We need a floor-standing arc welding robot arm with six axes. Our customers build welding cells and put the arm into their own lines, so it has to arrive complete: torch, wire feeder and a 15 kg spool of 1.2 mm wire (270 mm across, 100 wide) all ride on it. Reach is 1,454 mm from the first axis to the wrist centre, and payload is 10 kg at the flange. It should swing through at least 300° on its base, do 140°/s on the three main axes and repeat within ±0.1 mm. The cells are tight and full of clamps, so the 24 mm torch cable must not hang outside the forearm or wrist. Expect spatter, and welding at 350 A and 60% duty.

Some things are fixed. The foot takes four M16 bolts on a 270 mm square, because some customers have frames drilled for that. We also supply our own stand, which must fit a 520 mm square of floor. Torch mounts go on six M4 on a 58 mm circle, with a 70 mm pilot. The cabinet with its 220 V servo drives and the welding source stand apart. With the power off the arm must not sag, and it must still know where it is afterwards. If the controller fails, something solid has to stop the three main axes. Keep everything, stand and full spool included, under 300 kg.

We'll build about 800 a year. It's a mid-priced machine: cost matters, but not ahead of weld quality. We are a machining and assembly shop. We can't pay for tooling that only earns its keep at tens of thousands of parts, and skilled fitters are scarce, so keep hand fitting to a minimum.

The designer's answer:

**Reach, weight and the shoulder**

The hard case is the arm stretched out level with 10 kg on the flange. I put the shoulder axis J2 170 mm ahead of J1, then 614 mm to the elbow axis J3. The forearm line lies 200 mm above J3, and the wrist centre 640 mm along it. Reach is 170 + 614 + √(640² + 200²) = 1,454 mm. With the shoulder on the J1 axis, J2 would carry the full 1,454 mm instead of 1,284, a lever 13% longer.

With my mass estimates (lower arm 32 kg, elbow and drives 24, feeder 5, forearm 8, wrist 3), the stretched arm and payload come to about 56 kg·m about J2, or 550 N·m. A 2 kW motor of 6.4 N·m through a 121:1 cycloidal reducer at 80% gives 620 N·m. That is enough without a balancer, but the margin is only 70 N·m, and it decides two things.

First, the spool. On the elbow it would keep the wire path short, but 15.7 kg × 9.81 × 0.614 m adds 95 N·m and overloads J2. It goes on the turret's side, and a loop of conduit leads the wire to the feeder. The feeder stays behind the elbow, close to the torch.

Second, materials. Seventy N·m is only 10 kg at 0.7 m, so elbow housing, forearm and wrist housing are A356 aluminium. Base, turret and lower arm are ductile iron. The lower arm is a hollow box about 142 by 53 mm at its waist with 7 mm walls. Ignoring its windows, 10 kg at the flange bends it about 0.07 mm there; in aluminium that would be 0.17.

The lower arm is single-sided, with the J2 motor on the other side of the turret's cheek. A fork would be stiffer but would need a second bearing and a wider shoulder. The price is twist: about 50 kg outboard, 110 mm off the arm's middle, gives 54 N·m. Even at the cable windows, where the box is open, that is only 54,000 × 7 / 35,400 mm⁴ = 11 MPa, and ductile iron yields in shear above 120.

J3 needs about 165 N·m and has 320, from a 1 kW motor and a smaller 121:1 reducer. J1 lifts no weight, and only has inertia to turn: about 84 kg·m² at full stretch. Its peak of 1,225 N·m reaches 169°/s in 0.2 s. The main bearings of these reducers carry the links, without separate slewing rings. Arm and payload tilt J1's by about 690 N·m at rest, so the makers' moment ratings must be checked before release.

**Cables that turn with the arm**

Nine lines rise through J1 in a sleeve of 54 mm bore and fill 30% of it. J1 turns ±167°. Held at both ends of the 114 mm sleeve, they would twist by 1,460° a metre. Instead I clamp them in the base's rear box and let them hang in a free loop inside the stand before they rise to their clips in the turret. Each has at least 0.93 m free: 167 / 0.93 = 180° a metre. The eight cables are rated for 360; the ninth line is the gas hose, in PUR.

At J4 the torch cable and the wrist motors' leads share one hole. With the 24 mm cable on the axis, a 13 mm bundle that runs 0.3 mm clear of it reaches 25.3 mm out, so a liner gives 51 mm of bore. That picks the reducer: a hollow strain-wave unit with a 58 mm bore. Its 76 N·m is over three times the 22 N·m needed. A 400 W motor sits beside the barrel and drives it by belt.

**The wrist**

Shafts down the middle of the forearm would fill the space the cable needs. I split the forearm into two beams, 114 mm apart, with the wrist between them. The J5 and J6 motors lie crosswise at the forearm's root, 273 and 338 mm behind the wrist centre. Each drives a belt in its own closed, dry beam, away from spatter.

J5 has a flat 50:1 strain-wave unit behind a 2:1 belt, for 22 N·m. A 10 kg load centred 100 mm beyond the flange takes 10 × 9.81 × 0.2 = 19.6 N·m, plus 1.5 for the wrist. Twelve M3 at 27 mm radius carry the 56 N·m peak with 173 N each; at 3 kN of clamping and 0.15 friction each holds 450.

J6 must go round the cable: gearhead, belt, mitre pair, then 18 to 82 teeth on a spur gear round the bore, 46:1 in all. These gears have play, so a shim sets the mitres and an eccentric sleeve the spur pair, to about 4 minutes. The torch tip is 53 mm off the J6 axis, so that is 0.06 mm. Two screws reach the sleeve from outside, so the mesh is set with the flange in place.

The wire is live. A phenolic bush insulates the torch, an acetal spindle the spool, and a plastic foot the feeder. A braid carries the current round the torch's shock sensor.

**Stops, stand and making it**

A J1 runaway holds ½ × 84 × 2.95² = 365 J. A rigid stop would pass that into the castings. I use a plain 24 mm pin of S355 in a buffer: its plastic moment is about 0.8 kN·m at yield and 1 kN·m as the steel hardens, so it bends roughly 0.37 rad, or 21°, along a slot and is then replaced. A drive that still pushes, with up to 1,225 N·m, bends it further, so pin and slot must be worked out again with that push before release. Contact is at 168.7°, just past the travel. J2 and J3 stop on screw heads in polyurethane buffers; these screws too must be sized for the arm's swing and the drive's push together.

The stand is a 250 mm square tube with 8 mm walls between a 460 mm foot plate and a 410 mm top plate, all S235, welded. The top is skimmed after welding so the base sits flat.

At 800 a year, die-casting tools for the three aluminium housings don't pay, and welded housings would eat fitters' time. Sand casting suits: cores make the hollow links, walls get 1.5° of draft as a rule, and machined faces generally 3 mm of stock. The four covers are cast too. Flat plates are laser cut. Shafts, sleeves and insulators are turned; pinions, layshaft and J6 gear are hobbed from 16MnCr5 and hardened. The spool guard is vacuum-formed polycarbonate. Motors, reducers, belts, feeder and torch body are bought.

Assembly runs upward. Turret, J1 reducer and base are joined on the bench and bolted to the stand; then come the shoulder drive, lower arm, the elbow with its drives, forearm and wrist. The belts are tensioned by sliding the motor plates. Gauge pins through reamed holes zero J1, J2, J3 and J5; J4 and J6 have marks. Cables go in before the covers. The backup battery draws out of the connector panel and is changed with the controller on. Someone then stands within the arm's reach, so the cabinet has a lockable switch that cuts power to motors and brakes, but not to the encoders.

**Against the brief**

- Reach 1,454 mm: met.
- Payload 10 kg: to be tested. The estimated masses allow it if its centre is within 100 mm of the flange face and 50 mm of the J6 axis, but J5 then has only about 0.3 N·m left for the drag of the torch cable. If that takes more, J5 needs a stronger motor.
- Swing 300°: met, 334°.
- 140°/s: met. J2 and J3 need 2,823 rpm and J1 less; the motors' rated speeds are about 2,980 on J1 and J2, and 2,890 on J3.
- ±0.1 mm: to be tested. J6 play alone can take 0.06, so the other axes' share must be added up first.
- Torch cable inside forearm and wrist: to be tested at both ends of J5's travel. It runs through both, but shows between the beams, where its slack for J5 bows up.
- Tight cells: not shown. As drawn, the wire conduit's loop reaches about 1.2 m behind J1; its sweep must be worked out, and a guide added to hold it closer.
- Spatter: belts and gears are enclosed; the J1 and J4 leads are wear parts. Life to be tested.
- 350 A at 60%: torch body and welding socket are bought for 350 A or more; heating to be tested.
- Flange pattern: met, six M4 on 58 mm and a 70 mm pilot.
- Foot pattern: **missed on existing frames** for the arm alone. The bolts fit, but the cable loop also needs an opening under the foot and 280 mm of depth. That is the price of gentle cable twist. The stand's foot plate therefore has four 18 mm holes for M16 on the same square, so that arm and stand go onto those frames together, 300 mm higher. This stays open until the buyer says whether customers can take that height.
- Stand within 520 mm: met, 460.
- Holding and position with power off: every axis motor has a spring brake and a battery-backed absolute encoder. The J2 brake must hold 550 / 121 = 4.5 N·m. The 2 kW motors are ordered with brakes for twice that, 9 N·m, so that a worn brake still holds. J3's must hold 1.4 N·m, J4's and J5's 0.22 and J6's 0.11; these torques must still be written into the order. The 9 N·m brakes may make their motors longer than the 180 mm drawn, so the length must be settled with their maker before release.
- Solid stops on J1 to J3: **missed** for a drive that still pushes. Stops are fitted, to be tested, but none is yet sized for that push. The J1 pin is sacrificial.
- Under 300 kg: met on estimate, 270: arm 170, stand 75, and feeder, torch and full spool 25.
- Torch, feeder and 15 kg spool on board: met.
- Little hand fitting: to be tested. J6 still needs a shim picked and its mesh set by hand.
- Cost and tooling: not costed. The J6 gear train is the part I would look at first.

The stops are the change I still ask for before release, and it isn't in the model yet: the J1 pin and slot and the J2 and J3 stop screws are drawn without the drive's push. The length of the 2 kW motors is open too: they stay drawn at 180 mm until their maker settles it. Also open are the foot pattern, the other brakes and the conduit loop.

design.py (build123d, millimetres) builds the pieces and their assembly, and ends with product, the parts list, where each made piece names the folder of its shop programs. Part 1 of 5:

FILE: design.py
"""Six-axis arc welding robot with a hollow wrist: 1454 mm reach, 10 kg payload, with spool, feeder and torch."""

import functools
import math

from build123d import *


# ---------------------------------------------------------------- axes
# Every link has x forward, y to the robot's left and z up (along the lower arm, for that link).
PEDESTAL_H = 300
SHOULDER = (170, 440)  # J2 ahead of J1 and above the foot
ARM_L = 614  # J2 to J3
ROLL_Z = 200  # J3 to the J4 line
WRIST_X = 640  # J3 to the wrist centre
FLANGE_X = 100  # wrist centre to the tool face
POSE = {"J1": 51, "J2": -36, "J3": 36, "J4": 0, "J5": 66, "J6": 0}  # from the upright zero; J2, J3 and J5 count forward and down
TRAVEL = {"J1": (-167, 167), "J2": (-85, 150), "J3": (-145, 80), "J4": (-190, 190), "J5": (-105, 130), "J6": (-210, 210)}

# ---------------------------------------------------------------- shop standards
DRAFT = 1.5
STOCK = 3  # on machined faces of castings
LEAD = 0.6  # lead-in of seats and spigots
EDGE_BREAK, MOUTH_BREAK = 0.4, 0.3  # the cut edges and the counterbores' mouths that a hand meets are broken by so much
BACKLASH = 0.06  # taken off a tooth, in modules
FIT, LARGE_FIT = 0.04, 0.14  # play of a pilot, and of a reducer's spigot, taken off the shaft
GRIP, SMALL_GRIP = 0.012, 0.006  # interference of large and small bearings: k5 on the shaft, M6 in the housing
GLAND_W, GLAND_DEPTH = 2.8, 1.6  # groove for an O-ring of 2 mm cord, squeezed 20%
KEEPER_T, KEEPER_OFF = 0.8, 3.2  # washers ISO 7093 M3 that hold a bearing in its seat, and how far outside it their screws stand
PITCH = {3: 0.5, 4: 0.7, 5: 0.8, 6: 1, 8: 1.25, 10: 1.5, 12: 1.75, 16: 2}
CLEAR = {3: 3.4, 4: 4.5, 5: 5.5, 6: 6.6, 8: 9, 10: 11, 12: 13.5, 16: 18}
CAP_HEAD = {3: (5.5, 2.5), 4: (7, 3), 5: (8.5, 4), 6: (10, 5), 8: (13, 6), 10: (16, 8), 12: (18, 10), 16: (24, 14)}  # ISO 4762: head, key
MAIN_STOP, ELBOW_STOP = dict(screw=(16, 25), pad=40), dict(screw=(10, 16), pad=30)  # a cap screw's head (at J1 a pin) in a thick polyurethane buffer, just past each end of travel
ZERO_PIN, WRIST_ZERO_PIN = 6, 4  # gauge pins through two links set the encoders of J1, J2, J3 and J5; J4 and J6 have marks
CAPTIVE = {"J4 output screw": (10, 1), "J5 output screw": (7, 0.5)}  # captive washers under the heads that carry forearm and wrist
DOWEL_DEPTH, DOWEL_GRIP = 6, 0.02  # a dowel slides so deep into a strain wave unit's output flange, and is pressed so tight into its link
GREASE_PLUG = 8  # M8 x 1; each outlet lies across the gearing from its nipple


def polar(r, angle, at=(0, 0)):
    return at[0] + r * math.cos(math.radians(angle)), at[1] + r * math.sin(math.radians(angle))


def ring(count, d, start=0, at=(0, 0)):
    return [polar(d / 2, start + 360 * k / count, at) for k in range(count)]


def grid(w, h, at=(0, 0)):
    return [(at[0] + i * w / 2, at[1] + j * h / 2) for i, j in ((-1, -1), (1, -1), (1, 1), (-1, 1))]


def triples(d):
    """Three groups of three holes, between the cranks of a reducer."""
    return [polar(d / 2, group + step) for group in (60, 180, 300) for step in (-20, 0, 20)]


# An outline is a list of circles (x, y, r), joined anticlockwise by their tangents; a negative r is a hollow corner.
def oblong(x0, x1, y0, y1, r):
    return [(x0 + r, y0 + r, r), (x1 - r, y0 + r, r), (x1 - r, y1 - r, r), (x0 + r, y1 - r, r)]


def square(w, r, at=(0, 0)):
    return oblong(at[0] - w / 2, at[0] + w / 2, at[1] - w / 2, at[1] + w / 2, r)


def disc(d, at=(0, 0)):
    return [(*at, d / 2)]


def moved(points, at=(0, 0), angle=0):
    return [(*polar(p[1], angle + 90, polar(p[0], angle, at)), *p[2:]) for p in points]


def inset(circles, by):
    return [(x, y, r - by) for x, y, r in circles]


def corners(points):
    """The outline of a polygon whose corners (x, y, r) are rounded."""
    circles = []
    for before, (x, y, r), after in zip(points[-1:] + points[:-1], points, points[1:] + points[:1]):
        come, go = math.atan2(y - before[1], x - before[0]), math.atan2(after[1] - y, after[0] - x)
        turn = (go - come + math.pi) % math.tau - math.pi
        r = math.copysign(r, turn)
        circles.append((*polar(r / math.cos(turn / 2), math.degrees(come + turn / 2) + 90, (x, y)), r))
    return circles


def belt_centres(pitch, teeth, small, large):
    free = pitch * (teeth - (small + large) / 2)
    return (free + math.sqrt(free**2 - 2 * (pitch * (large - small) / math.pi) ** 2)) / 4


# ---------------------------------------------------------------- servo motors, each with brake and absolute encoder
FRAME_130 = dict(frame=130, pilot=110, circle=145, screw=8, flange=12, shaft=22, shaft_l=40, pilot_l=5, cap_d=88, cap_l=28, brake_l=30)
SERVO = {
    "large": dict(FRAME_130, length=180, plug=-24),  # J1 and J2, 2 kW
    "elbow": dict(FRAME_130, length=150, plug=24),  # J3, 1 kW
    "roll": dict(frame=60, pilot=50, circle=70, screw=5, flange=10, shaft=14, shaft_l=30, cap_l=34, brake_l=36, length=156, socket=("-Y", -30, (0, 139), 90)),  # 400 W
    "bend": dict(frame=40, pilot=30, circle=46, screw=4, flange=8, shaft=8, shaft_l=22, cap_l=20, brake_l=28, length=100, socket=("+Z", 100, (0, -14), 0)),  # 100 W
    "twist": dict(frame=40, pilot=30, circle=46, screw=4, flange=36, shaft=8, shaft_l=22, cap_l=20, brake_l=28, length=128, socket=("+Z", 128, (0, 14), 180)),  # 100 W with a 5:1 gearhead
}
PILOT_L, PLUG_R = FRAME_130["pilot_l"], 76
KEY_W, KEY_H, KEY_START = 6, 2.8, 11  # DIN 6885 for a 22 shaft
KEYWAY_W = 6.06  # 6 D10, so that a hardened pinion slides over its key until it seats on the shaft's end
SMALL_KEYS = {8: (3, 1.2), 14: (5, 2)}  # parallel keys as servo shafts have them: width, and height over the shaft
PLUG_NOSE, PLUG_DEPTH, PLUG_BODY, PLUG_LEAD = [(-5, -3, 0), (5, -3, 0), (5, 1, 0), (3, 3, 0), (-5, 3, 0)], 4, oblong(-8, 8, -6, 6, 2), (-8, 10)  # the small motors' keyed plug
HTD = {3: dict(cord=0.38, groove=1.9, depth=1.3, back=0.8), 5: dict(cord=0.57, groove=3.2, depth=2.2, back=1.1)}  # round-tooth belts 3M and 5M
PULLEY_W, PULLEY_RIM, PULLEY_HUB_Z, SET_SCREW_Z = 10, 1.2, -11.5, -9

# ---------------------------------------------------------------- pedestal
TOP_PLATE, FLOOR_PLATE, PLATE_T, PLATE_CORNER = 410, 460, 20, 18
TOP_T, TOP_VENTS = 19, grid(90, 170, (40, 0))
TOP_OPENING = [(0, 0, 48), (-66, 77, 30), (-81, 77, 30), (-81, -77, 30), (-66, -77, 30)]  # the J1 loop hangs through it into the column
EDGING_T, EDGING_LIP, EDGING_SQUEEZE = 2, 4, 0.4  # rubber round that opening
TOP_SEAT = [oblong(-196, 166, -166, -100, 11), oblong(-196, 166, 100, 166, 11), oblong(-196, -100, -124, 124, 11), oblong(100, 166, -124, 124, 11)]  # skimmed flat after welding
COLUMN, COLUMN_WALL, COLUMN_R, COLUMN_L = 250, 8, 16, PEDESTAL_H - PLATE_T - TOP_T
ANCHORS, FOOT_DRAINS = grid(390, 390), grid(200, 200)  # the drains let condensation out of the column's corners

# ---------------------------------------------------------------- base
FOOT = oblong(-190, 160, -160, 160, 8)
FOOT_H, FOOT_RELIEF = 22, (88, 4)
FOOT_BOLTS, FOOT_BOLT_L, FOOT_DOWELS = grid(270, 270), 70, [(146, 100), (146, -100)]
FOOT_DOWEL_D, FOOT_DOWEL_DEPTH = 10, 14
FOOT_SLOT = [(0, y, (FOOT_DOWEL_D + FIT / 2) / 2) for y in (-1, 1)]  # one dowel places the foot; the other stands in this slot and only sets its turn
DRUM_D, DRUM_H, BASE_WALL = 316, 157, 8
BOX_X, BOX_Z = -292, (8, 149)
BOX = corners([(-60, -110, 14), (-60, 110, 14), (-176, 110, 24), (-208, 162, 16), (BOX_X - 2 * STOCK, 162, 13), (BOX_X - 2 * STOCK, -162, 13), (-208, -162, 16), (-176, -110, 24)])
BOX_WINDOW = oblong(-128, 128, 24, 134, 14)
PANEL, PANEL_T = oblong(-150, 150, 10, 146, 6), 5
PANEL_SCREWS = [(y, z) for y in (-140, 140) for z in (24, 79, 134)]
DECK_Z, DECK_DRAINS = (52, 72), ring(8, 256, 22.5)
J1_STOP, J1_STOP_Z, J1_BLOCK, BOX_HOLE = (-194, 0), 151, oblong(-246, -218, -17, 17, 5), (-246, -98)
# A runaway of J1 (365 J) bends its mild stop pin 21 degrees along a slot, with 27 kN at most on the turret's lug; the pin is then drawn and renewed
STOP_PIN_D, STOP_PIN_Z, STOP_PIN_GRIP = 24, (74, 106, 167), 0.02  # foot, mouth of its socket, top
STOP_SLOT, STOP_BOSS, STOP_GASKET_T = oblong(-16, 16, -31, 31, 14), oblong(-26, 44, -41, 41, 18), 5
J1_ZERO, J1_DRAIN, DRAIN_Y, DRAIN_Z = (0, 146), polar(64, 240), -157.7, 42
HARNESS = [(42, 11), (2, 6), (28, 11), (-10, 6), (14, 12), (-22, 10), (-42, 16), (-60, 6), (-76, 6)]  # lane and diameter of each line under the deck
DECK_UNDER, HARNESS_X, HARNESS_BAR, HARNESS_WASHER = 57, -180, (12, 24), 1.6
HARNESS_Z, HARNESS_SCREWS, EARTH_AT = BOX_Z[0] + BASE_WALL + HARNESS_BAR[1], [(0, -88), (0, 54)], (-10, 55)
# Between the harness clamp and its clip in the turret each line hangs free for 0.93 m or more: down into the column, and up the J1 axis.
# For each line: where it drops, where it rises, and its gap over the pedestal's foot
J1_LOOP = [((-72, 94), (-22, -12), 17), ((-74, 60), (-10, 3), 10), ((-51, 94), (1, 22), 11), ((-76, 54), (-17, 0), 10), ((-59, 77), (5, -4), 26),
           ((-85, 28), (-11, -11), 11), ((-84, -71), (23, 4), 16), ((-74, -83), (16, 16), 10), ((-71, -91), (14, -19), 11)]

# ---------------------------------------------------------------- J1: hollow cycloidal reducer, carrier on the base
J1_SEAT, J1_FLANGE_Z, J1_TOP = 68, (96, 118), 132
J1_CARRIER, J1_BODY, J1_FLANGE, J1_BORE = 160, 182, 222, 66
J1_CASE_BOLTS, J1_CARRIER_BOLTS = ring(8, 204, 17.5), triples(128)
J1_MODULE, J1_PINION, J1_WHEEL, J1_CYCLOID = 2, 22, 74, 32.54
J1_GEAR_Z = (140, 153)
J1_MOTOR_ANGLE, J1_MOTOR_Z = -140, 186
J1_MOTOR = polar(J1_MODULE * (J1_PINION + J1_WHEEL) / 2, J1_MOTOR_ANGLE)
SLEEVE_D, SLEEVE_BORE, SLEEVE_RIM, SLEEVE_TOP = 60, 54, (80, 4), 178
J1_SEAL, SLEEVE_SEAL_Z, SLEEVE_STEP = (60, 80, 8), 75, 80
GROMMET_ROOM_D, GROMMET_ROOM_Z, GROMMET_ROOM_H = 72, 169, 18  # a recess in the turret, so that it turns clear of the sleeve's grommet

# ---------------------------------------------------------------- turret
BOWL_R, BOWL_WALL, BOWL_Z, FLOOR_Z, GEAR_ROOF = 172, 8, 161, 171, 156
PROW = [(161, 0), (196, 4), (231, 20), (266, 41), (301, 60), (336, 76), (371, 89), (406, 97), (441, 100)]  # height, and how far the bowl flares forward
PROW_SPREAD = 66  # degrees to each side over which the flare dies out
RIM_Z = 297
RIM = corners([(-200, RIM_Z, 0), (128, RIM_Z, 210), (248, 370, 170), (294, 464, 0), (294, 600, 0), (-200, 600, 0)])
ARM_ROOM = corners([(40, RIM_Z + 3, 0), (138, RIM_Z + 3, 40), (232, 148, 0), (330, 148, 0), (330, 600, 0), (40, 600, 0)])  # the lower arm swings here
CHEEK_Y, HUB_D, CHEEK_X = (-56, -8), 214, 62
CHEEK_POCKET = corners([(76, 184, 14), (152, 184, 14), (162, 236, 40), (178, 318, 14), (76, 318, 14)])
J2_MOTOR_Y = -28
SPOOL_ANGLE, SPOOL_PAD_Y = -7, 178
SPOOL_PAD = oblong(-78, 42, 178, 278, 10)
SPOOL_BOLTS = grid(76, 62, (-18, 225))
# The robot is slung on three padded legs, folded to J2 -85 and J3 80 and without its spool holder: two to these eyes, and one to that holder's eye, screwed into the elbow's top pad.
EYES, EYE_Z = [(-39, 151), (-39, -151)], 299
J1_LUG, J1_LUG_Z = corners([(161, -38, 2), (176, -18, 12), (200, -18, 3), (200, 18, 3), (176, 18, 12), (161, 38, 2)]), (J1_STOP_Z + 1, 176)
J2_ZERO_LUG = corners([(128, 522, 4), (204, 522, 4), (204, 539, 4), (182, 548, 8), (182, 580, 5), (148, 580, 5), (148, 547, 8), (128, 536, 4)])
TRANSPORT_LUG, TRANSPORT_LUG_D, TRANSPORT_LUG_Y = (90, 240), 60, -180
CLIP_POST, CLIP_POST_Z = (60, -112), 213
TURRET_WINDOW = oblong(0, 52, 204, 268, 20)
LID_T, LID_SCREWS = 4, [polar(160, angle) for angle in (125, 150, 175)]
LID = corners([(-66, 152, 8), (-150, 140, 60), (-226, 88, 90), (-256, 0, 120), (-244, -96, 14), (-196, -100, 10), (-176, -46, 30), (-104, 22, 40)])
J2_STOPS = [polar(127, angle, SHOULDER) for angle in (-76.5, 191.5)]  # they halt the arm short of the bowl's rim and of the J1 motor
J1_NIPPLE, J2_OUTLET, J2_OUTLET_X = polar(82, 110), (-39, SHOULDER[1] + 38), 66  # grease
LEAD_POSTS, LEAD_POST_Z, LEAD_CLIP = [(-34, 42, 38), (14, 62, 0)], 200, 18  # x, y and turn of the clips for the J1 and J2 leads

# ---------------------------------------------------------------- J2 and J3: two-stage cycloidal reducers, insides
CYCLOID = {
    "J2": dict(flange=212, body=180, carrier=160, case_screw=8, case_bolts=ring(16, 196, 11.25), screw=10, bolts=triples(132), module=1, crank=14, bore=38),
    "J3": dict(flange=164, body=136, carrier=118, case_screw=6, case_bolts=ring(16, 150, 11.25), screw=8, bolts=triples(100), module=0.9, crank=12, bore=24),
}
CASE_SPIGOT, CASE_FLANGE, CASE_L, CARRIER_L = 10, 14, 46, 52
SUN, PLANET, PINS = 18, 54, 40
SUN_Y, SUN_W, DISC_Z = -98, 12, (0, 12.5)
PINION_HUB, PINION_BORE_L = 34, 30

# ---------------------------------------------------------------- lower arm
ARM_Y, ARM_MID, ARM_WALL = (-81, -133), -110, 7
ARM_SEAT, ARM_WEB = CHEEK_Y[0] - CARRIER_L, -120
BEAM = [(40, 94, -128, -84), (115, 84, -132, -84), (190, 78, -138, -86), (265, 73, -139, -86), (340, 71, -138, -85), (415, 73, -137, -84), (490, 77, -133, -83), (565, 79, -130, -83), (614, 79, -129, -83)]  # z, half width, y, y
ARM_HUBS = {"J2": dict(at=(0, 0), d=210, well=156, cap=180), "J3": dict(at=(0, ARM_L), d=164, well=118, cap=140)}
ARM_WINDOWS = [oblong(-26, 26, 116, 250, 22), oblong(-26, 26, 385, 520, 22)]
ARM_LUGS, ARM_LUG_Y = [oblong(-16, 16, 110, 142, 5), oblong(-16, 16, ARM_L - 130, ARM_L - 88, 5)], -59
J2_ZERO_R, J3_ZERO_R = 126, 104
ZERO_HOLES = [(0, J2_ZERO_R), (0, ARM_L - J3_ZERO_R)]
INNER_CLIPS, INNER_CLIP_Y = [(13, 226), (13, 409)], -103
OUTER_CLIPS, OUTER_CLIP_Y = [(-23, 275), (-23, 360)], -143
CAP_T, ARM_CLIP, CLIP_WALL, CLIP_REACH = 2, 23, 2.8, {13: 16, 18: 18, 23: 20, 32: 25}  # P-clips: band and rubber, and from bundle to screw

# ---------------------------------------------------------------- elbow
ELBOW_HUB_D, ELBOW_Y, J3_MOTOR_Y, ELBOW_WALL = 170, (-56, 30), 12, 8
J3_MOTOR_POCKET = square(134, 11)  # a full wall parts it from the leads' room in the neck
NECK = [(-80, 0, 28, -12, 24, 8), (-66, 0, 74, -24, 34, 16), (-32, 0, 102, -44, 40, 24), (8, 0, 126, -51, 43, 30), (48, 14, 156, -52, 44, 32), (88, 42, 192, -52, 46, 34), (128, 66, 228, -53, 50, 38), (168, 78, 242, -58, 58, 44)]  # z, x, x, y, y, corner
ROLL = (0, ROLL_Z)
BARREL_D, BARREL_NOSE_D, BARREL_X = 148, 136, (76, 245)
BELT_CASE_X, J4_PLATE_X = (35, 87), 75
BELT_CASE = [(0, ROLL_Z, 68), (132, ROLL_Z - 28, 24), (132, ROLL_Z + 28, 24)]
BELT_COVER_H, COVER_SEAT, JUNCTION_SEAT = 20, 7.5, 42
BELT_COVER_SCREWS = [(-44, ROLL_Z - 44), (58, ROLL_Z - 55), (150, ROLL_Z), (58, ROLL_Z + 55), (-44, ROLL_Z + 44)]
JUNCTION, JUNCTION_Y, JUNCTION_H = oblong(98, 240, 122, 262, 52), -78, 60
JUNCTION_SCREWS = [(229, 192), (169, 251), (109, 192), (180, 133)]
JUNCTION_WINDOW, COUPLER_SCREWS = oblong(122, 172, 142, 192, 12), [(184, 160), (147, 222)]
SPOUT_X, SPOUT_Z, SPOUT_H, THROAT = 138, 94, 48, (31, 36)
SPOUT = corners([(113, SPOUT_Z, 6), (163, SPOUT_Z, 6), (163, 121, 16), (190, 126, 6), (190, 165, 6), (103, 165, 6), (105, 152, 6), (113, 137, 30)])
JUNCTION_FACE = oblong(98, 240, SPOUT_Z, 262, 10)
# The cover squeezes a split rubber block onto the elbow's pad: it shuts the spout and grips both trunks ahead of their plugs
GRIP_Z, GRIP_H, GRIP_SQUEEZE, TRUNK_Y, TRUNK_HOLES = (101, 119), 42, 0.5, -102, [(SPOUT_X - 6, 12), (SPOUT_X + 7, 10)]
GRIP_SEAT = oblong(SPOUT_X - 19, SPOUT_X + 19, *GRIP_Z, 5.5)
OUTLET, OUTLET_Y, OUTLET_D, OUTLET_BORE = (112, 64), 47, 70, 31
OUTLET_SCREWS = ring(6, 56, 30)
FEEDER_PAD, FEEDER_PAD_Z, FEEDER_BOLTS = (-48, 70), 106, grid(30, 38, (-18, -8))
TOP_PADS, TOP_PAD_Z, TOP_HOLES = [(86, 142), (158, 178)], 292, grid(72, 68, (132, 0))  # tapped M6 for the user's equipment
SLING_HOLE, SLING_BOSS = (114, 0), oblong(98, 130, 257, 280, 5)  # M12 for the third sling leg
ZERO_LUG = oblong(-14, 14, -112, -70, 6)
J3_STOPS, J3_OUTLET, J3_OUTLET_X = [polar(100, angle) for angle in (10, 107)], (-20, 0), -84
J4_MARK, J4_MARK_L = -31, 4  # angle and length of the zero notches on barrel and forearm
WRIST_BUNDLE, WRIST_BUNDLE_Y, WRIST_CLIP_AT = 13, 18.8, (-30, 66)  # the J5 and J6 leads in their sleeve
OUTLET_LEADS = list(zip(ring(8, 21.4, -90), (8, 6, 5, 7, 5, 5, 5, 5)))  # place and diameter

# ---------------------------------------------------------------- J4: belt, drive tube and large-bore strain wave unit
J4_BELT = dict(pitch=5, teeth=87, small=28, large=56)
J4_MOTOR = (belt_centres(**J4_BELT), ROLL_Z)
J4_PLATE, J4_SLOTS = oblong(-34, 34, -42, 42, 12), grid(24, 74)
J4_WINDOW, J4_TAKE_UP = oblong(-31.5, 31.5, -30.5, 30.5, 6.5), 1.2  # the plate laps the window all round, wherever it is set
J4_BELT_X, J4_PULLEY_X, J4_PULLEY_SCREWS = 55, (49, 61), ring(6, 64)
J4_WAVE, J4_BODY, J4_FLANGE = 50, 100, 124
J4_INPUT_X, J4_SEAT_X, J4_FLANGE_T, J4_OUTPUT_X = 180, 222, 12, 249
J4_CASE_BOLTS, J4_OUTPUT_BOLTS, J4_INPUT_BOLTS = ring(12, 113, 15), ring(8, 74, 22.5), ring(6, 82)
J4_DOWEL, J4_DOWEL_AT = (5, 12), polar(37, 0)
J4_BEARING = (70, 90, 10)  # the reducer locates the drive tube; this bearing's outer ring floats in a plain bore, with 2 mm to spare each way
TUBE_BORE, TUBE_X, TUBE_FLANGE = 58, 62.2, (90, 6)
LINER_D, LINER_BORE, LINER_X = 55, 51, (16.5, 259)
BUSH_D, BUSH_RIM, BUSH_SEAT = 62, 67, 17.5

# ---------------------------------------------------------------- forearm
ROOT_X, ROOT_D, ROOT_WALL_X = 246, 126, 263
ROOT_SEAT_X, ROOT_SEAT_D = 261, 86  # faced for the J4 output screws
FORK_Y, POCKET_Y, RIM_Y, SIDE_COVER_H = 57, 63, 79, 12
WRIST = (WRIST_X, 0)
SIDE = [(WRIST_X, 0, 54), (376, 36, 68), (284, 72, 32), (272, 14, 20), (298, 20, 28), (378, -82, -99)]
SIDE_PLUG = (680, -2)
SIDE_SCREWS = [(683, 21), (600, 56), (504, 74), (402, 94), (292, 98), (258, 42), (288, -1), (376, 23), (480, -1), (584, -32), (675, -33)]
SCOOP = corners([(277, -90, 5), (480, -90, 5), (480, 0, 5), (400, 24, 60), (330, 16, 50), (277, -52, 40)])
BRIDGE_X = 402
J5_BELT, J6_BELT = dict(pitch=3, teeth=224, small=24, large=48), dict(pitch=5, teeth=162, small=16, large=32)
WRIST_MOTOR_Z, BELT_Y, BELT_W = 70, 78, 9
J5_MOTOR, J6_MOTOR = [(WRIST_X - math.sqrt(belt_centres(**belt) ** 2 - WRIST_MOTOR_Z**2), WRIST_MOTOR_Z) for belt in (J5_BELT, J6_BELT)]
WRIST_PLATE = corners([(-37, -21, 5), (37, -21, 5), (37, 9, 5), (23, 21, 5), (-23, 21, 5), (-37, 9, 5)])
WRIST_SLOTS, MOTOR_PLATE_T = grid(60, 14, (0, -5)), 3
GROMMET_AT, GROMMET_D, GROMMET_Z, GROMMET_LEADS = (round((J5_MOTOR[0] + J6_MOTOR[0]) / 2, 1), 0), 22, (39.5, 48), grid(8, 8)
BEAM_PAD, NOSE_PAD = oblong(450, 474, 80, 97, 3), oblong(688, 698, 2, 14, 3)
J5_ZERO = 90  # J5 is pinned at this angle, through the left cover's plug

# ---------------------------------------------------------------- wrist
EAR_Y, EAR_R, HEAD_X = (24, 55), 48, (38, 75)
HEAD, HEAD_AS_CAST = [corners([(-55, -42, 10), (-34, -68, 10), (34, -68, 10), (55, -42, 10), (55, 42, 10), (40, 53, 10), (-40, 53, 10), (-55, 42, 10)]),
                      corners([(-63, -32, 10), (-34, -68, 10), (34, -68, 10), (63, -32, 10), (63, 36, 10), (40, 53, 10), (-40, 53, 10), (-63, 36, 10)])]
HEAD_SCREWS, HEAD_PLATE_T = [(-42, -36), (-22, -57), (22, -57), (42, -36), (40, 38), (-40, 38)], 8
J5_WAVE, J5_OUTPUT, J5_BODY, J5_FLANGE, J5_SEAT_Y, J5_WELL = 50, 64, 70, (86, 5), -40, (66, 3)
J5_CASE_BOLTS, J5_OUTPUT_R, J5_ACCESS, J5_SCREW_Y = ring(8, 78, 22.5), 27, 7.5, -29
J5_OUTPUT_BOLTS = [polar(J5_OUTPUT_R, way * (45 + 22.5 * k)) for way in (1, -1) for k in range(6)]  # no driver hole meets the layshaft's seat or the grease way
J5_DOWEL, J5_DOWEL_AT = (4, 20), polar(J5_OUTPUT_R, 180)
J5_BEARING, TRUNNION_SPIGOT, TRUNNION_Y, TRUNNION_SCREWS = (50, 65, 7), 27, (52, 66, 68, 77), [polar(20, angle) for angle in (-146, -56, 56, 146)]
J5_BEARING_Y, J5_FLOAT = TRUNNION_Y[1] - J5_BEARING[2], 0.3  # the reducer locates the wrist; this bearing's outer ring slides in its seat, and takes up the fork's tolerance
J6_MODULE, J6_PINION, J6_WHEEL, MITRE_MODULE, MITRE = 0.8, 18, 82, 1.25, 18
# Both meshes of J6 are set at assembly, to 4 minutes of play at the flange: an eccentric sleeve closes the spur pair, and a shim the mitres.
ECCENTRIC_D, ECCENTRIC, MESH_SET, MITRE_SHIM, MITRE_PLAY = 26, 0.4, 0.1, 0.2, 0.015
# Two set screws in the left ear bear on the ends of a flat on the sleeve: one eased and the other driven turn it, and both tight lock it.
ECCENTRIC_FLAT, ECCENTRIC_PLAY, MESH_SCREW, MESH_SCREW_X, MESH_SCREW_OFF, MESH_TAP_Z = 9.5, 0.1, (4, 12), 33, 5, (11, 23)
LAYSHAFT_Y, LAYSHAFT_D, MITRE_SHAFT_D = J6_MODULE * (J6_PINION + J6_WHEEL) / 2 - MESH_SET, 8.009, 8 + SMALL_GRIP  # 8 m5 and 8 k5
MITRE_SHAFT_END, MITRE_BACK, MITRE_PIN, MITRE_TIP, GEAR_FLOOR_X, J6_GEAR_X = 8.5, 19, 15.5, 23.4, 47, (52, 62)
ECCENTRIC_AT, MITRE_BEARING_Y, MITRE_KEY_Y, J6_PULLEY_SCREW = (LAYSHAFT_Y, ECCENTRIC), LAYSHAFT_Y + MITRE_BACK + MITRE_SHIM, (BELT_Y, BELT_Y + 6), 2.6
MESH_SCREWS = [(MESH_SCREW_X, LAYSHAFT_Y + way * MESH_SCREW_OFF) for way in (-1, 1)]
BEARING_608, MITRE_SEAL, J6_BEARING, J6_SEAL = (8, 22, 7), (8, 15, 3), (60, 90, 13), (70, 80, 5)
MITRE_SEAL_Y = MITRE_BEARING_Y + BEARING_608[2] + MITRE_SEAL[2] + 0.1  # its back; the lip faces the mitres and keeps their grease from the belt
SPRING_PIN_D, SPRING_PIN_L, SPRING_PIN_WALL, SPRING_PIN_CHAMFER, SPRING_PIN_SLOT = 2, 16, 0.4, 0.45, 0.24  # ISO 8752, through each mitre gear
HEAD_FACE = HEAD_X[1] - 0.2  # the J6 bearing stands proud of it, so that the head plate clamps the ring; flange sealant fills the gap
J6_NIPPLE_X, J6_OUTLET, J6_OUTLET_Z = 2 - EAR_R, (55, 0), -68
HEAD_RIB = [(44, 30, 9.5), (43, 47, 8)]
KEEPERS = [polar(ECCENTRIC_D / 2 + KEEPER_OFF, angle, ECCENTRIC_AT) for angle in (-114, 114)]
FLANGE_LINER_BORE, FLANGE_LINER_RIM, LINER_SEAL_X = 39, (47.6, 2), 42.5
FLANGE_D, FLANGE_BORE, FLANGE_BACK, J6_GEAR_SCREWS = 70, 45, 65, ring(8, 53, 22.5)
TOOL_SCREWS, TOOL_DOWEL = ring(6, 58), polar(29, 90)  # tool face: 6 x M4 on 58, pilot 70, dowel 4

# ---------------------------------------------------------------- torch, along J6 from the wrist centre
ADAPTER, ADAPTER_X = [(-8, -41, 6), (8, -41, 6), (0, 0, 39)], (98, 112)
STAY, STAY_SCREWS = (25, -47, -35), [(-7, -41), (7, -41)]
CLAMP, CLAMP_X = corners([(-12, -35, 0), (12, -35, 0), (25, -18, 2), (25, 22, 2), (17, 30, 2), (-17, 30, 2), (-25, 22, 2), (-25, -18, 2)]), (174, 202)
CLAMP_SCREWS, PINCH = [(0, 181), (0, 195)], (22, 188)
TORCH_D, CLAMP_BORE, TORCH_X = 32, 35, (116, 156, 220, 264, 290, 300)  # sleeve, brass shank, sensor, nut, the neck's socket, end
TORCH_BUSH_RIM, TORCH_BUSH_X = 44, (170, 206)  # the insulating bush stands out of both ends of the clamp, with a collar on the end that looks up
NECK_D, NECK_WALL, NECK_X, NECK_STRAIGHT, NECK_R, NECK_BEND, NECK_END = 16, 4, TORCH_X[3], 72, 64, 22, 59
BLOCK, BLOCK_X, BLOCK_PINCH = [(-12.5, -20, 0), (12.5, -20, 0), (12.5, 10, 0), (7.5, 15, 0), (-7.5, 15, 0), (-12.5, 10, 0)], (302, 322), (-14, 312)
TORCH_PIN, TORCH_PIN_AT, NECK_SEAL_X = (4, 24), (0, PINCH[1]), 272
NECK_LEAD, NECK_LEAD_ANGLE = 2.5, 18  # the cone that leads the neck into its O-ring, to ISO 3601-2
NECK_TIP_R = NECK_D / 2 - NECK_LEAD * math.tan(math.radians(NECK_LEAD_ANGLE))
NECK_SCREW_X, NECK_DIMPLE, NECK_SLEEVE_T, SHANK_SCREW, SHANK_FLAT = 295, (3, 1.2), 1.2, (0, 165), 15
STRAP_STUD, STRAP_PAD, STRAP_LUG_T, STRAP_END = (0, 213), 18.5, 2.5, (22, 0, 5.5)
NECK_THREAD, HOLDER_TAP, HOLDER_L, HOLDER_THREAD, HOLDER_FLATS, TIP_Z = 15, 12, 22, 12, 18, 52
INSULATOR_RIM, INSULATOR_L, NOZZLE_THREAD, NOZZLE_L = 3, 11, 16, 61

# ---------------------------------------------------------------- wire feeder
SHELF_CLIP_AT = (55, -103)  # on a tongue in the sector that the lower arm never sweeps; holds welding cable, gas hose and feeder lead
SHELF, SHELF_T = corners([(-238, -48, 8), (-14, -48, 8), (-14, -76, 8), (30, -76, 4), (30, -112, 6), (62, -112, 3), (62, -76, 8), (40, -56, 8), (8, -56, 3), (8, 26, 6), (-40, 96, 10), (-238, 96, 8)]), 6
FEEDER_SCREWS = grid(84, 84, (-142, 22))
FEED_MOTOR, FEED_MOTOR_D = (-162, 212), 150
FEED_ROLLS, FEED_BAY, FEEDER_FOOT = grid(56, 36.4, (-134, ROLL_Z)), oblong(-186, -82, 160, 240, 8), 12
FEEDER_X, GAS_FITTING = (-216, -60), (-47, 153)
FEEDER_PLUGS = {"weld": ((-92, 140), 26), "feeder": ((-69.5, 172), 16)}  # angled plugs on the right wall: place and diameter
FEEDER_WALL_Y, FEEDER_PLUG_END = -26, (26, 0, 18)
FEEDER_BOOT = [(0, 0, 30), (40, -2, 30), (130, -22, 29), (230, -26, 27), (340, -6, 22)]  # length, droop, diameter

# ---------------------------------------------------------------- spool, on the turret's side pad
SPOOL, SPOOL_D, SPOOL_W, SPOOL_BORE, SPOOL_Y = (-232, 358), 272, 100, 52, 196  # D270 spool, bore 52
BRACKET_T, TAB_R, TAB_Z, TAB_X, TAB_Y = 6, 8, 324, (-448, -404), 282
POST_AT, REAR_EYE = (-418, 212), (-424, 264)  # here this eye lifts the spool holder alone
GUARD_D, GUARD_H, GUARD_T, GUARD_GAP = 348, 108, 2, (84, 194)
SPINDLE_SCREWS, SPOOL_HUB, GUARD_SILL = ring(4, 34, 45), 74, 14
BRAKE_D, BRAKE_T, BRAKE_PIN, FELT_SQUEEZE = 72, 3, (19, 0), 0.3
GUIDE, GUIDE_Z, GUIDE_T, POST_D, POST_FOOT = (-312, 246), 552, 5, 12, TAB_Z - 19
GUIDE_BOOT, BOOT_TURN = [(0, 0, 36), (40, 0, 36), (110, 0, 34), (190, 6, 27), (260, 32, 19)], 135  # height, lean, diameter
GUIDE_PLATE = corners([(-434, 186, 5), (-244, 186, 5), (-290, 272, 5), (-350, 272, 5), (-434, 222, 5)])
BRACKET = corners([(38, 180, 8), (38, 276, 8), (-72, 280, 40), (-190, 412, 40), (-290, 412, 30), (-300, 300, 12), (TAB_X[1], 300, 4), (TAB_X[1], TAB_Z - TAB_R - BRACKET_T, 0),
                   (TAB_X[0], TAB_Z - TAB_R - BRACKET_T, 0), (TAB_X[0], 250, 12), (-194, 250, 30), (-150, 180, 60)])

# ---------------------------------------------------------------- connector panel
SOCKETS, SOCKET_Z = (84, 14), 79  # motor power and encoders, size 16 B
SOCKET_SCREWS, SOCKET_CUTOUT = grid(32, 103), oblong(-17.5, 17.5, -41, 41, 3)
PORT_NUTS = {"weld": (24, 4), "gas": (17, 4), "feeder": (19, 2.5)}  # across flats and thickness
PORTS = {"weld": ((-52, 68), 20), "gas": ((-52, 112), 12), "feeder": ((-106, 52), 16)}  # place and fine thread
BATTERY_AT, BATTERY_SCREWS, BATTERY_CASE = (-50, 35), [(-32, 0), (32, 0)], oblong(-27, 27, -9, 9, 3)
BOARD, BOARD_AT, BOARD_HOLES = (56, 44), (-96, 102), grid(47, 35)
BOARD_INLET, BOARD_OUTLET = (12, -15), (0, 15)


# ================================================================ modelling helpers
# A side is the way a face looks ("+Y"); places on it are (y, z), (x, z) or (x, y), and levels are coordinates along its axis.
FEATURES = []  # the machined features of the pieces, in the order in which they are cut


def sign(side):
    return 1 if side[0] == "+" else -1


def plane(axis, level):
    return {"X": Plane.YZ.offset(level), "Y": Plane.XZ.offset(-level), "Z": Plane.XY.offset(level)}[axis[-1]]


def on(side, level, at=(0, 0), spin=0):
    """The place of something that stands on a face, with its z out of it."""
    flat = plane(side, level)
    out = Vector(*(sign(side) * (side[1] == axis) for axis in "XYZ"))
    return Plane(flat.from_local_coords(tuple(at[:2])), flat.x_dir, out).location * Rot(0, 0, spin)


def outline(circles):
    """The face inside an outline."""
    if len(circles) == 1:
        return Pos(*circles[0][:2]) * Face(Wire.make_circle(circles[0][2]))
    pairs = list(zip(circles, circles[1:] + circles[:1]))
    ways = [math.degrees(math.atan2(b[1] - a[1], b[0] - a[0]) - math.acos((a[2] - b[2]) / math.dist(a[:2], b[:2]))) for a, b in pairs]
    edges = []
    for (a, b), come, go in zip(pairs, ways[-1:] + ways, ways):
        turn = (go - come) % 360 if a[2] > 0 else -((come - go) % 360)
        if a[2]:
            edges.append(Edge.make_three_point_arc(*(polar(a[2], come + turn * k / 2, a) for k in range(3))))
        edges.append(Edge.make_line(polar(a[2], go, a), polar(b[2], go, b)))
    return Face(Wire(edges))


def prism(axis, shape, a, b):
    """An outline or a face, drawn from level a to level b."""
    face = outline(shape) if isinstance(shape, list) else shape
    return Solid.extrude(plane(axis, a) * face, plane(axis, b).origin - plane(axis, a).origin)


def boss(axis, circles, a, b, edge=0, draft=DRAFT):
    """An outline that tapers from level a to level b, where its edge is rounded."""
    top = inset(circles, abs(b - a) * math.tan(math.radians(draft)))
    body = Solid.make_loft([plane(axis, level) * outline(shape).outer_wire() for level, shape in ((a, circles), (b, top))], ruled=True)
    rim = [e for e in body.edges() if abs(getattr(e @ 0.5, axis) - b) < 1e-4]
    return body.fillet(edge, rim) if edge else body


def lump(axis, circles, a, middle, b, edge=0, draft=DRAFT):
    """Two bosses back to back."""
    return boss(axis, circles, middle, a, edge, draft) + boss(axis, circles, middle, b, edge, draft)


def blended(a, b, r, above=-math.inf):
    """Two solids as one, with a fillet where they meet."""
    body = (a + b).solid()
    return body.fillet(r, [e for e in body.edges() if (e @ 0.5).Z > above and all(part.shell().distance_to(e @ 0.5) < 0.001 for part in (a, b))])


def spun(points, place=Location()):
    """A profile (r, z) or (r, z, corner radius), turned about z."""
    if sum(a[0] * b[1] - a[1] * b[0] for a, b in zip(points, points[1:] + points[:1])) < 0:
        points = points[::-1]
    return place * Solid.revolve(Plane.XZ * outline(corners([(*p, 0)[:3] for p in points])), 360, Axis.Z)


def parted(z, x0, x1, y0, y1, r, middle):
    """A rounded cross-section at height z that leans in to both sides of the parting at y = middle."""
    low, high = (abs(y - middle) * math.tan(math.radians(2 * DRAFT)) for y in (y0, y1))
    shape = corners([(x0 + low, y0, r), (x1 - low, y0, r), (x1, middle, 0), (x1 - high, y1, r), (x0 + high, y1, r), (x0, middle, 0)])
    return plane("Z", z) * outline(shape).outer_wire()


def cut(*shapes):
    add(list(shapes), mode=Mode.SUBTRACT)


def faced(side, level, region, stock=STOCK + 1):
    """A face milled flat."""
    FEATURES.append(dict(kind="face", side=side, level=level, region=region, stock=stock))
    cut(prism(side, region, level, level + sign(side) * stock))


def milled(side, level, region, depth, tool=20):
    """A pocket with upright walls."""
    FEATURES.append(dict(kind="pocket", side=side, level=level, region=region, depth=depth, tool=tool))
    cut(prism(side, region, level, level - sign(side) * depth))


def bored(side, level, d, depth, at=(0, 0), lead=LEAD):
    """A round seat with its lead-in."""
    FEATURES.append(dict(kind="bore", side=side, level=level, d=d, depth=depth, at=at, lead=lead))
    mouth = [(d / 2, -lead), (d / 2 + lead, 0)] if lead else [(d / 2, 0)]
    cut(spun([(0, -depth), (d / 2, -depth), *mouth, (0, 0)], on(side, level, at)))


def back_faced(side, level, d, bore, stock=STOCK + 1):
    """A round seat on the far side of a wall, cut through its bore."""
    FEATURES.append(dict(kind="back_face", side=side, level=level, d=d, bore=bore, stock=stock))
    cut(prism(side, disc(d), level, level - sign(side) * stock))


def drilled(side, level, points, d, depth, kind="drill"):
    """Holes: "drill", "jig" and "ream" end in the drill's point, "spotface" is flat."""
    FEATURES.append(dict(kind=kind, side=side, level=level, points=points, d=d, depth=depth))
    tip = 0 if kind == "spotface" else 0.18 * d
    cut(*(spun([(0, -depth - tip), (d / 2, -depth), (d / 2, 0), (0, 0)], on(side, level, p)) for p in points))


def tapped(side, level, points, m, depth, through=False, pitch=None):
    """Threaded holes; blind ones are drilled two pitches deeper."""
    pitch = pitch or PITCH[m]
    FEATURES.append(dict(kind="tap", side=side, level=level, points=points, d=m, depth=depth, through=through, pitch=pitch))
    core, end = (m - pitch) / 2, -depth - 2 * pitch
    floor = [(0, -depth)] if through else [(0, end - 0.36 * core), (core, end), (core, -depth)]
    cut(*(spun([*floor, (m / 2, -depth), (m / 2, 0), (0, 0)], on(side, level, p)) for p in points))


def stop_seats(side, level, points, stop, through=False):
    """Tapped for the stop screws, and opened for their threads' run-out so that the heads seat."""
    m, length = stop["screw"]
    drilled(side, level, points, CLEAR[m], PITCH[m], "spotface")
    tapped(side, level, points, m, length + 2.5, through)


def grease_way(side, level, at, depth, m=GREASE_PLUG):
    """A passage into a gear room, tapped at its mouth."""
    drilled(side, level, [at], m - 1, depth)
    tapped(side, level, [at], m, 10, through=True, pitch=1)


def zero_mark(side, level, r0, r1, angle, depth, at=(0, 0)):
    """A notch along a radius."""
    milled(side, level, moved(oblong(r0, r1, -1.1, 1.1, 1.05), at, angle), depth, tool=2)


def motor_gland(side, level, at=(0, 0)):
    """The step for the O-ring round a large motor's pilot."""
    bored(side, level, FRAME_130["pilot"] + 2 * GLAND_W, GLAND_DEPTH, at, lead=0)


def turned(outside, inside=(), lead=0.5):
    """A turned body from steps (diameter, from z, to z) and corners (diameter, z) outside and inside, with its end corners chamfered."""
    def side_of(steps, way):
        points = [(d / 2, z) for d, *ends in steps for z in ends]
        (r0, z0), (r1, z1) = points[0], points[-1]
        first = [(r0 - way * lead, z0), (r0, z0 + lead)] if r0 else [(0, z0)]
        last = [(r1, z1 - lead), (r1 - way * lead, z1)] if r1 else [(0, z1)]
        return first + points[1:-1] + last

    outer = side_of(outside, 1)
    inner = side_of(inside or [(0, outside[0][1], outside[-1][2])], -1)
    FEATURES.append(dict(kind="turn", outer=outer, inner=inner))
    add(spun(outer + inner[::-1]))


def blanked(axis, shape, a, b, *openings):
    """A flat piece of sheet between levels a and b."""
    FEATURES.append(dict(kind="blank", axis=axis, shape=shape, levels=(a, b), openings=openings))
    add(prism(axis, Face(outline(shape).outer_wire(), [outline(o).outer_wire() for o in openings]), a, b))


def holes(d, points):
    return [disc(d, p) for p in points]


def slots(d, length, points):
    return [[(x - length / 2, y, d / 2), (x + length / 2, y, d / 2)] for x, y in points]


def rod(d, a, b, at=(0, 0), axis="Z"):
    return prism(axis, disc(d, at), a, b)


def hexagon(flats, at=(0, 0)):
    return [(*p, 0) for p in ring(6, flats / math.cos(math.pi / 6), 0, at)]


def flank(module, teeth, r, play):
    """Half the angle that an involute tooth spans at radius r."""
    pitch_r = module * teeth / 2
    involute = lambda a: math.tan(a) - a
    base = pitch_r * math.cos(math.radians(20))
    return math.degrees((math.pi * module / 2 - play) / (2 * pitch_r) + involute(math.radians(20)) - involute(math.acos(min(base / r, 1))))


def gear(module, teeth):
    """The face of a spur gear, 20 degrees, with a tooth on +x."""
    pitch_r = module * teeth / 2
    root, tip = pitch_r - 1.25 * module, pitch_r + module
    start = max(root, pitch_r * math.cos(math.radians(20)))
    point = lambda r, k, way: polar(r, 360 * k / teeth + way * flank(module, teeth, r, BACKLASH * module))
    edges = []
    for k in range(teeth):
        edges += [Edge.make_three_point_arc(*(point(r, k, way) for r in (start, pitch_r, tip))) for way in (-1, 1)]
        edges += [Edge.make_line(point(tip, k, -1), point(tip, k, 1)), Edge.make_line(point(root, k, 1), point(root, k + 1, -1))]
        edges += [Edge.make_line(point(root, k, way), point(start, k, way)) for way in (-1, 1) if start > root]
    return Face(Wire(edges))

# ================================================================ base
def base_outside():
    with BuildPart() as body:
        add(boss("Z", FOOT, BOX_Z[0], FOOT_H, 3))
        add(boss("Z", FOOT, BOX_Z[0], -STOCK))
        add(blended(boss("Z", disc(DRUM_D), BOX_Z[0], DRUM_H, 3, draft=1), boss("Z", BOX, *BOX_Z, 5, draft=1), 4, FOOT_H))
        add(spun([(0, FOOT_H - 1), (DRUM_D / 2 + 11, FOOT_H - 1), (DRUM_D / 2 + 1, FOOT_H + 1, 6), (DRUM_D / 2 - 2, FOOT_H + 12), (0, FOOT_H + 12)]) & boss("Z", inset(FOOT, 3.5), BOX_Z[0], DRUM_H))
        add(boss("Z", J1_BLOCK, BOX_Z[1] - 5, DRUM_H + 2, 2))
    return body.part


def base_room():
    """Under the deck and inside the rear box."""
    with BuildPart() as room:
        add(boss("Z", inset(BOX, BASE_WALL), BOX_Z[0] + BASE_WALL, BOX_Z[1] - BASE_WALL, 2, draft=1))
        cut(prism("X", square(400, 0), BOX_X - 10, BOX_X + 17), boss("Z", disc(DRUM_D - 2), J1_SEAT - 13, DRUM_H, draft=1))
        cut(boss("Z", moved(STOP_BOSS, J1_STOP), BOX_Z[1], STOP_PIN_Z[0] - 4, 6))
        add(prism("X", BOX_WINDOW, BOX_X - 40, BOX_X + 20))
        add(boss("Z", disc(DRUM_D - 2 * BASE_WALL), -30, DECK_UNDER, 8))
        cut(boss("Z", disc(170), J1_SEAT, DECK_Z[0] - STOCK, 2))
        add(rod(SLEEVE_D + 2, 0, DECK_Z[1] + 20))
    return room.part


def base_well():
    """The reducer stands in here."""
    return boss("Z", disc(DRUM_D - 2 * BASE_WALL - 3), DRUM_H + 1, J1_SEAT, 6) - boss("Z", disc(184), J1_SEAT - 2, DECK_Z[1] + STOCK, 2) - boss("Z", disc(21, J1_ZERO), J1_SEAT - 2, DRUM_H + 2)


def make_base():
    with BuildPart() as base:
        add(base_outside())
        cut(base_well(), base_room())
        drilled("+Z", J1_SEAT, DECK_DRAINS, 7, 12, "jig")
        faced("-Z", 0, inset(FOOT, -2))
        for y in (-150, 150):
            milled("-Z", 0, oblong(-FOOT_RELIEF[0] / 2, FOOT_RELIEF[0] / 2, y - 30, y + 30, 11), FOOT_RELIEF[1])
        bored("-Z", DECK_Z[0] - STOCK, 154, STOCK, lead=0)
        drilled("-Z", DECK_Z[0], J1_CARRIER_BOLTS, CLEAR[12], 24)
        tapped("-Z", DECK_Z[0], [EARTH_AT], 5, 10)
        grease_way("-Z", DECK_Z[0], J1_DRAIN, 24)
        tapped("-Z", 0, moved(HARNESS_SCREWS, (HARNESS_X, 0)), 6, BOX_Z[0] + BASE_WALL, through=True)
        drilled("-Z", 0, FOOT_BOLTS, CLEAR[16], FOOT_H + 1)
        drilled("-Z", 0, FOOT_DOWELS[:1], FOOT_DOWEL_D, FOOT_DOWEL_DEPTH, "ream")
        milled("-Z", 0, moved(FOOT_SLOT, FOOT_DOWELS[1]), FOOT_DOWEL_DEPTH, tool=6)
        bored("+Z", DECK_Z[1] + STOCK, 190, STOCK, lead=0)
        bored("+Z", DECK_Z[1], J1_CARRIER, DECK_Z[1] - J1_SEAT)
        bored("+Z", J1_SEAT, *SLEEVE_RIM)
        drilled("+Z", FOOT_H, FOOT_BOLTS, 38, 4, "spotface")
        milled("+Z", BOX_Z[1], moved(STOP_SLOT, J1_STOP), BOX_Z[1] - STOP_PIN_Z[1])
        bored("+Z", STOP_PIN_Z[1], STOP_PIN_D, STOP_PIN_Z[1] - STOP_PIN_Z[0], J1_STOP)
        drilled("+Z", STOP_PIN_Z[0], [J1_STOP], 10.5, 5)  # vents the socket
        tapped("+Z", BOX_Z[1], moved(HARNESS_SCREWS, (HARNESS_X, 0)), 12, BASE_WALL, through=True, pitch=1.5)  # a driver reaches the harness clamp through these
        drilled("+Z", BOX_Z[1], [BOX_HOLE], 7, 3)
        drilled("+Z", DRUM_H, [J1_ZERO], ZERO_PIN, 14, "ream")
        faced("-X", BOX_X, oblong(-165, 165, 4, 152, 2), 2 * STOCK + 1)
        tapped("-X", BOX_X, PANEL_SCREWS, 5, 12)
        tapped("-Y", DRAIN_Y, [(0, DRAIN_Z)], 12, 12, through=True, pitch=1)
    return base.part


# ================================================================ turret
def bowl(wall=0):
    """A drum that flares forward into a prow under the shoulder."""
    def section(z, flare):
        r, steps = BOWL_R - wall, range(-4, 5)
        front = [(*polar(r + (flare - 0.3 * wall) * math.cos(math.pi * k / 8) ** 2, PROW_SPREAD * k / 4), z) for k in steps]
        ends = [(*polar(r * math.radians(PROW_SPREAD / 4), 90 + way * PROW_SPREAD), 0) for way in (-1, 1)]
        return Wire([Edge.make_spline(front, ends, parameters=list(steps), scale=False), Edge.make_three_point_arc(front[-1], (-r, 0, z), front[0])])

    return Solid.make_loft([section(z + (2 if wall and z == PROW[-1][0] else 0), flare) for z, flare in PROW])


def turret_underside():
    return boss("Z", [(0, 0, 115), (*J1_MOTOR, 38)], BOWL_Z + 2, J1_FLANGE_Z[1] - STOCK, 2)


def turret_pads():
    """Spool pad and transport lug."""
    return [Rot(0, 0, SPOOL_ANGLE) * boss("Y", inset(SPOOL_PAD, -6), 130, SPOOL_PAD_Y + STOCK, 2, draft=DRAFT - SPOOL_ANGLE),
            boss("Y", disc(TRANSPORT_LUG_D, TRANSPORT_LUG), -110, TRANSPORT_LUG_Y, 12)]


def stop_lug():
    """Its root flares into the bowl's wall and floor."""
    return lump("Z", J1_LUG, J1_LUG_Z[0], J1_LUG_Z[1] - 3, J1_LUG_Z[1], 1)


def eye_bosses():
    return [boss("Z", disc(36, at), EYE_Z + 2, EYE_Z - 30, 8) for at in EYES]


@functools.cache
def turret_casting():
    cheek = lambda front, *ends: prism("Z", corners([(CHEEK_X, CHEEK_Y[0] - STOCK, 0), (front, CHEEK_Y[0] - STOCK, 0), (front, CHEEK_Y[1], 10), (CHEEK_X, CHEEK_Y[1], 10)]), *ends)
    with BuildPart() as room:
        add(bowl(BOWL_WALL))
        cut(prism("Z", square(600, 0), 0, FLOOR_Z), cheek(320, 0, 500))
    with BuildPart() as casting:
        add(bowl())
        cut(prism("Y", RIM, -200, 200))
        fillet([e for e in casting.edges() if (e @ 0.5).Z > RIM_Z - 1 and e.geom_type != GeomType.LINE], BOWL_WALL / 2)
        cut(room.part)
        cut(prism("Y", ARM_ROOM, CHEEK_Y[0] - STOCK, -200))
        add(cheek(202, RIM_Z - 5, SHOULDER[1] - 12))
        add([pad - rod(2 * BOWL_R - BOWL_WALL, 0, RIM_Z) for pad in turret_pads()])
        add([boss("Z", disc(22, CLIP_POST), FLOOR_Z - 2, CLIP_POST_Z), *(rod(14, FLOOR_Z - 2, RIM_Z, p) for p in LID_SCREWS)])
        add([boss("Z", disc(18, p[:2]), FLOOR_Z - 2, LEAD_POST_Z) for p in LEAD_POSTS])
        add([turret_underside(), stop_lug()])
        add(boss("Y", disc(HUB_D + 2, SHOULDER), CHEEK_Y[0] - STOCK, CHEEK_Y[1] + 1, 8))
        add(boss("Y", [(*J2_STOPS[1], 18), (*SHOULDER, 36)], CHEEK_Y[0] - STOCK, -29, 4))
        add([boss("Y", J2_ZERO_LUG, CHEEK_Y[0] - STOCK, -36, 2), boss("Y", square(20, 4, (J2_OUTLET_X + 10, J2_OUTLET[1])), CHEEK_Y[0] - STOCK, J2_OUTLET[0] + 10, 2)])
        add(boss("Z", moved(square(126, 12), J1_MOTOR, J1_MOTOR_ANGLE), FLOOR_Z - 4, J1_MOTOR_Z + STOCK))
        cut(prism("Z", moved(oblong(0, 100, -76, 76, 0), J1_MOTOR, J1_MOTOR_ANGLE), J1_MOTOR_Z + STOCK, 400))  # the wall is open behind the J1 motor
        add(eye_bosses())
        cut(rod(J1_BODY - 2 * STOCK, 100, GEAR_ROOF - STOCK), rod(56, 100, 200), rod(48, J1_TOP + 1, 200, J1_MOTOR), rod(96, -70, 0, SHOULDER, "Y"))
        cut(boss("Y", CHEEK_POCKET, CHEEK_Y[1] + 2, CHEEK_Y[0] + 10, 8), boss("Y", square(128, 14, SHOULDER), CHEEK_Y[1] + 2, J2_MOTOR_Y + STOCK, 3), prism("Y", TURRET_WINDOW, -190, -140))
    return casting.part
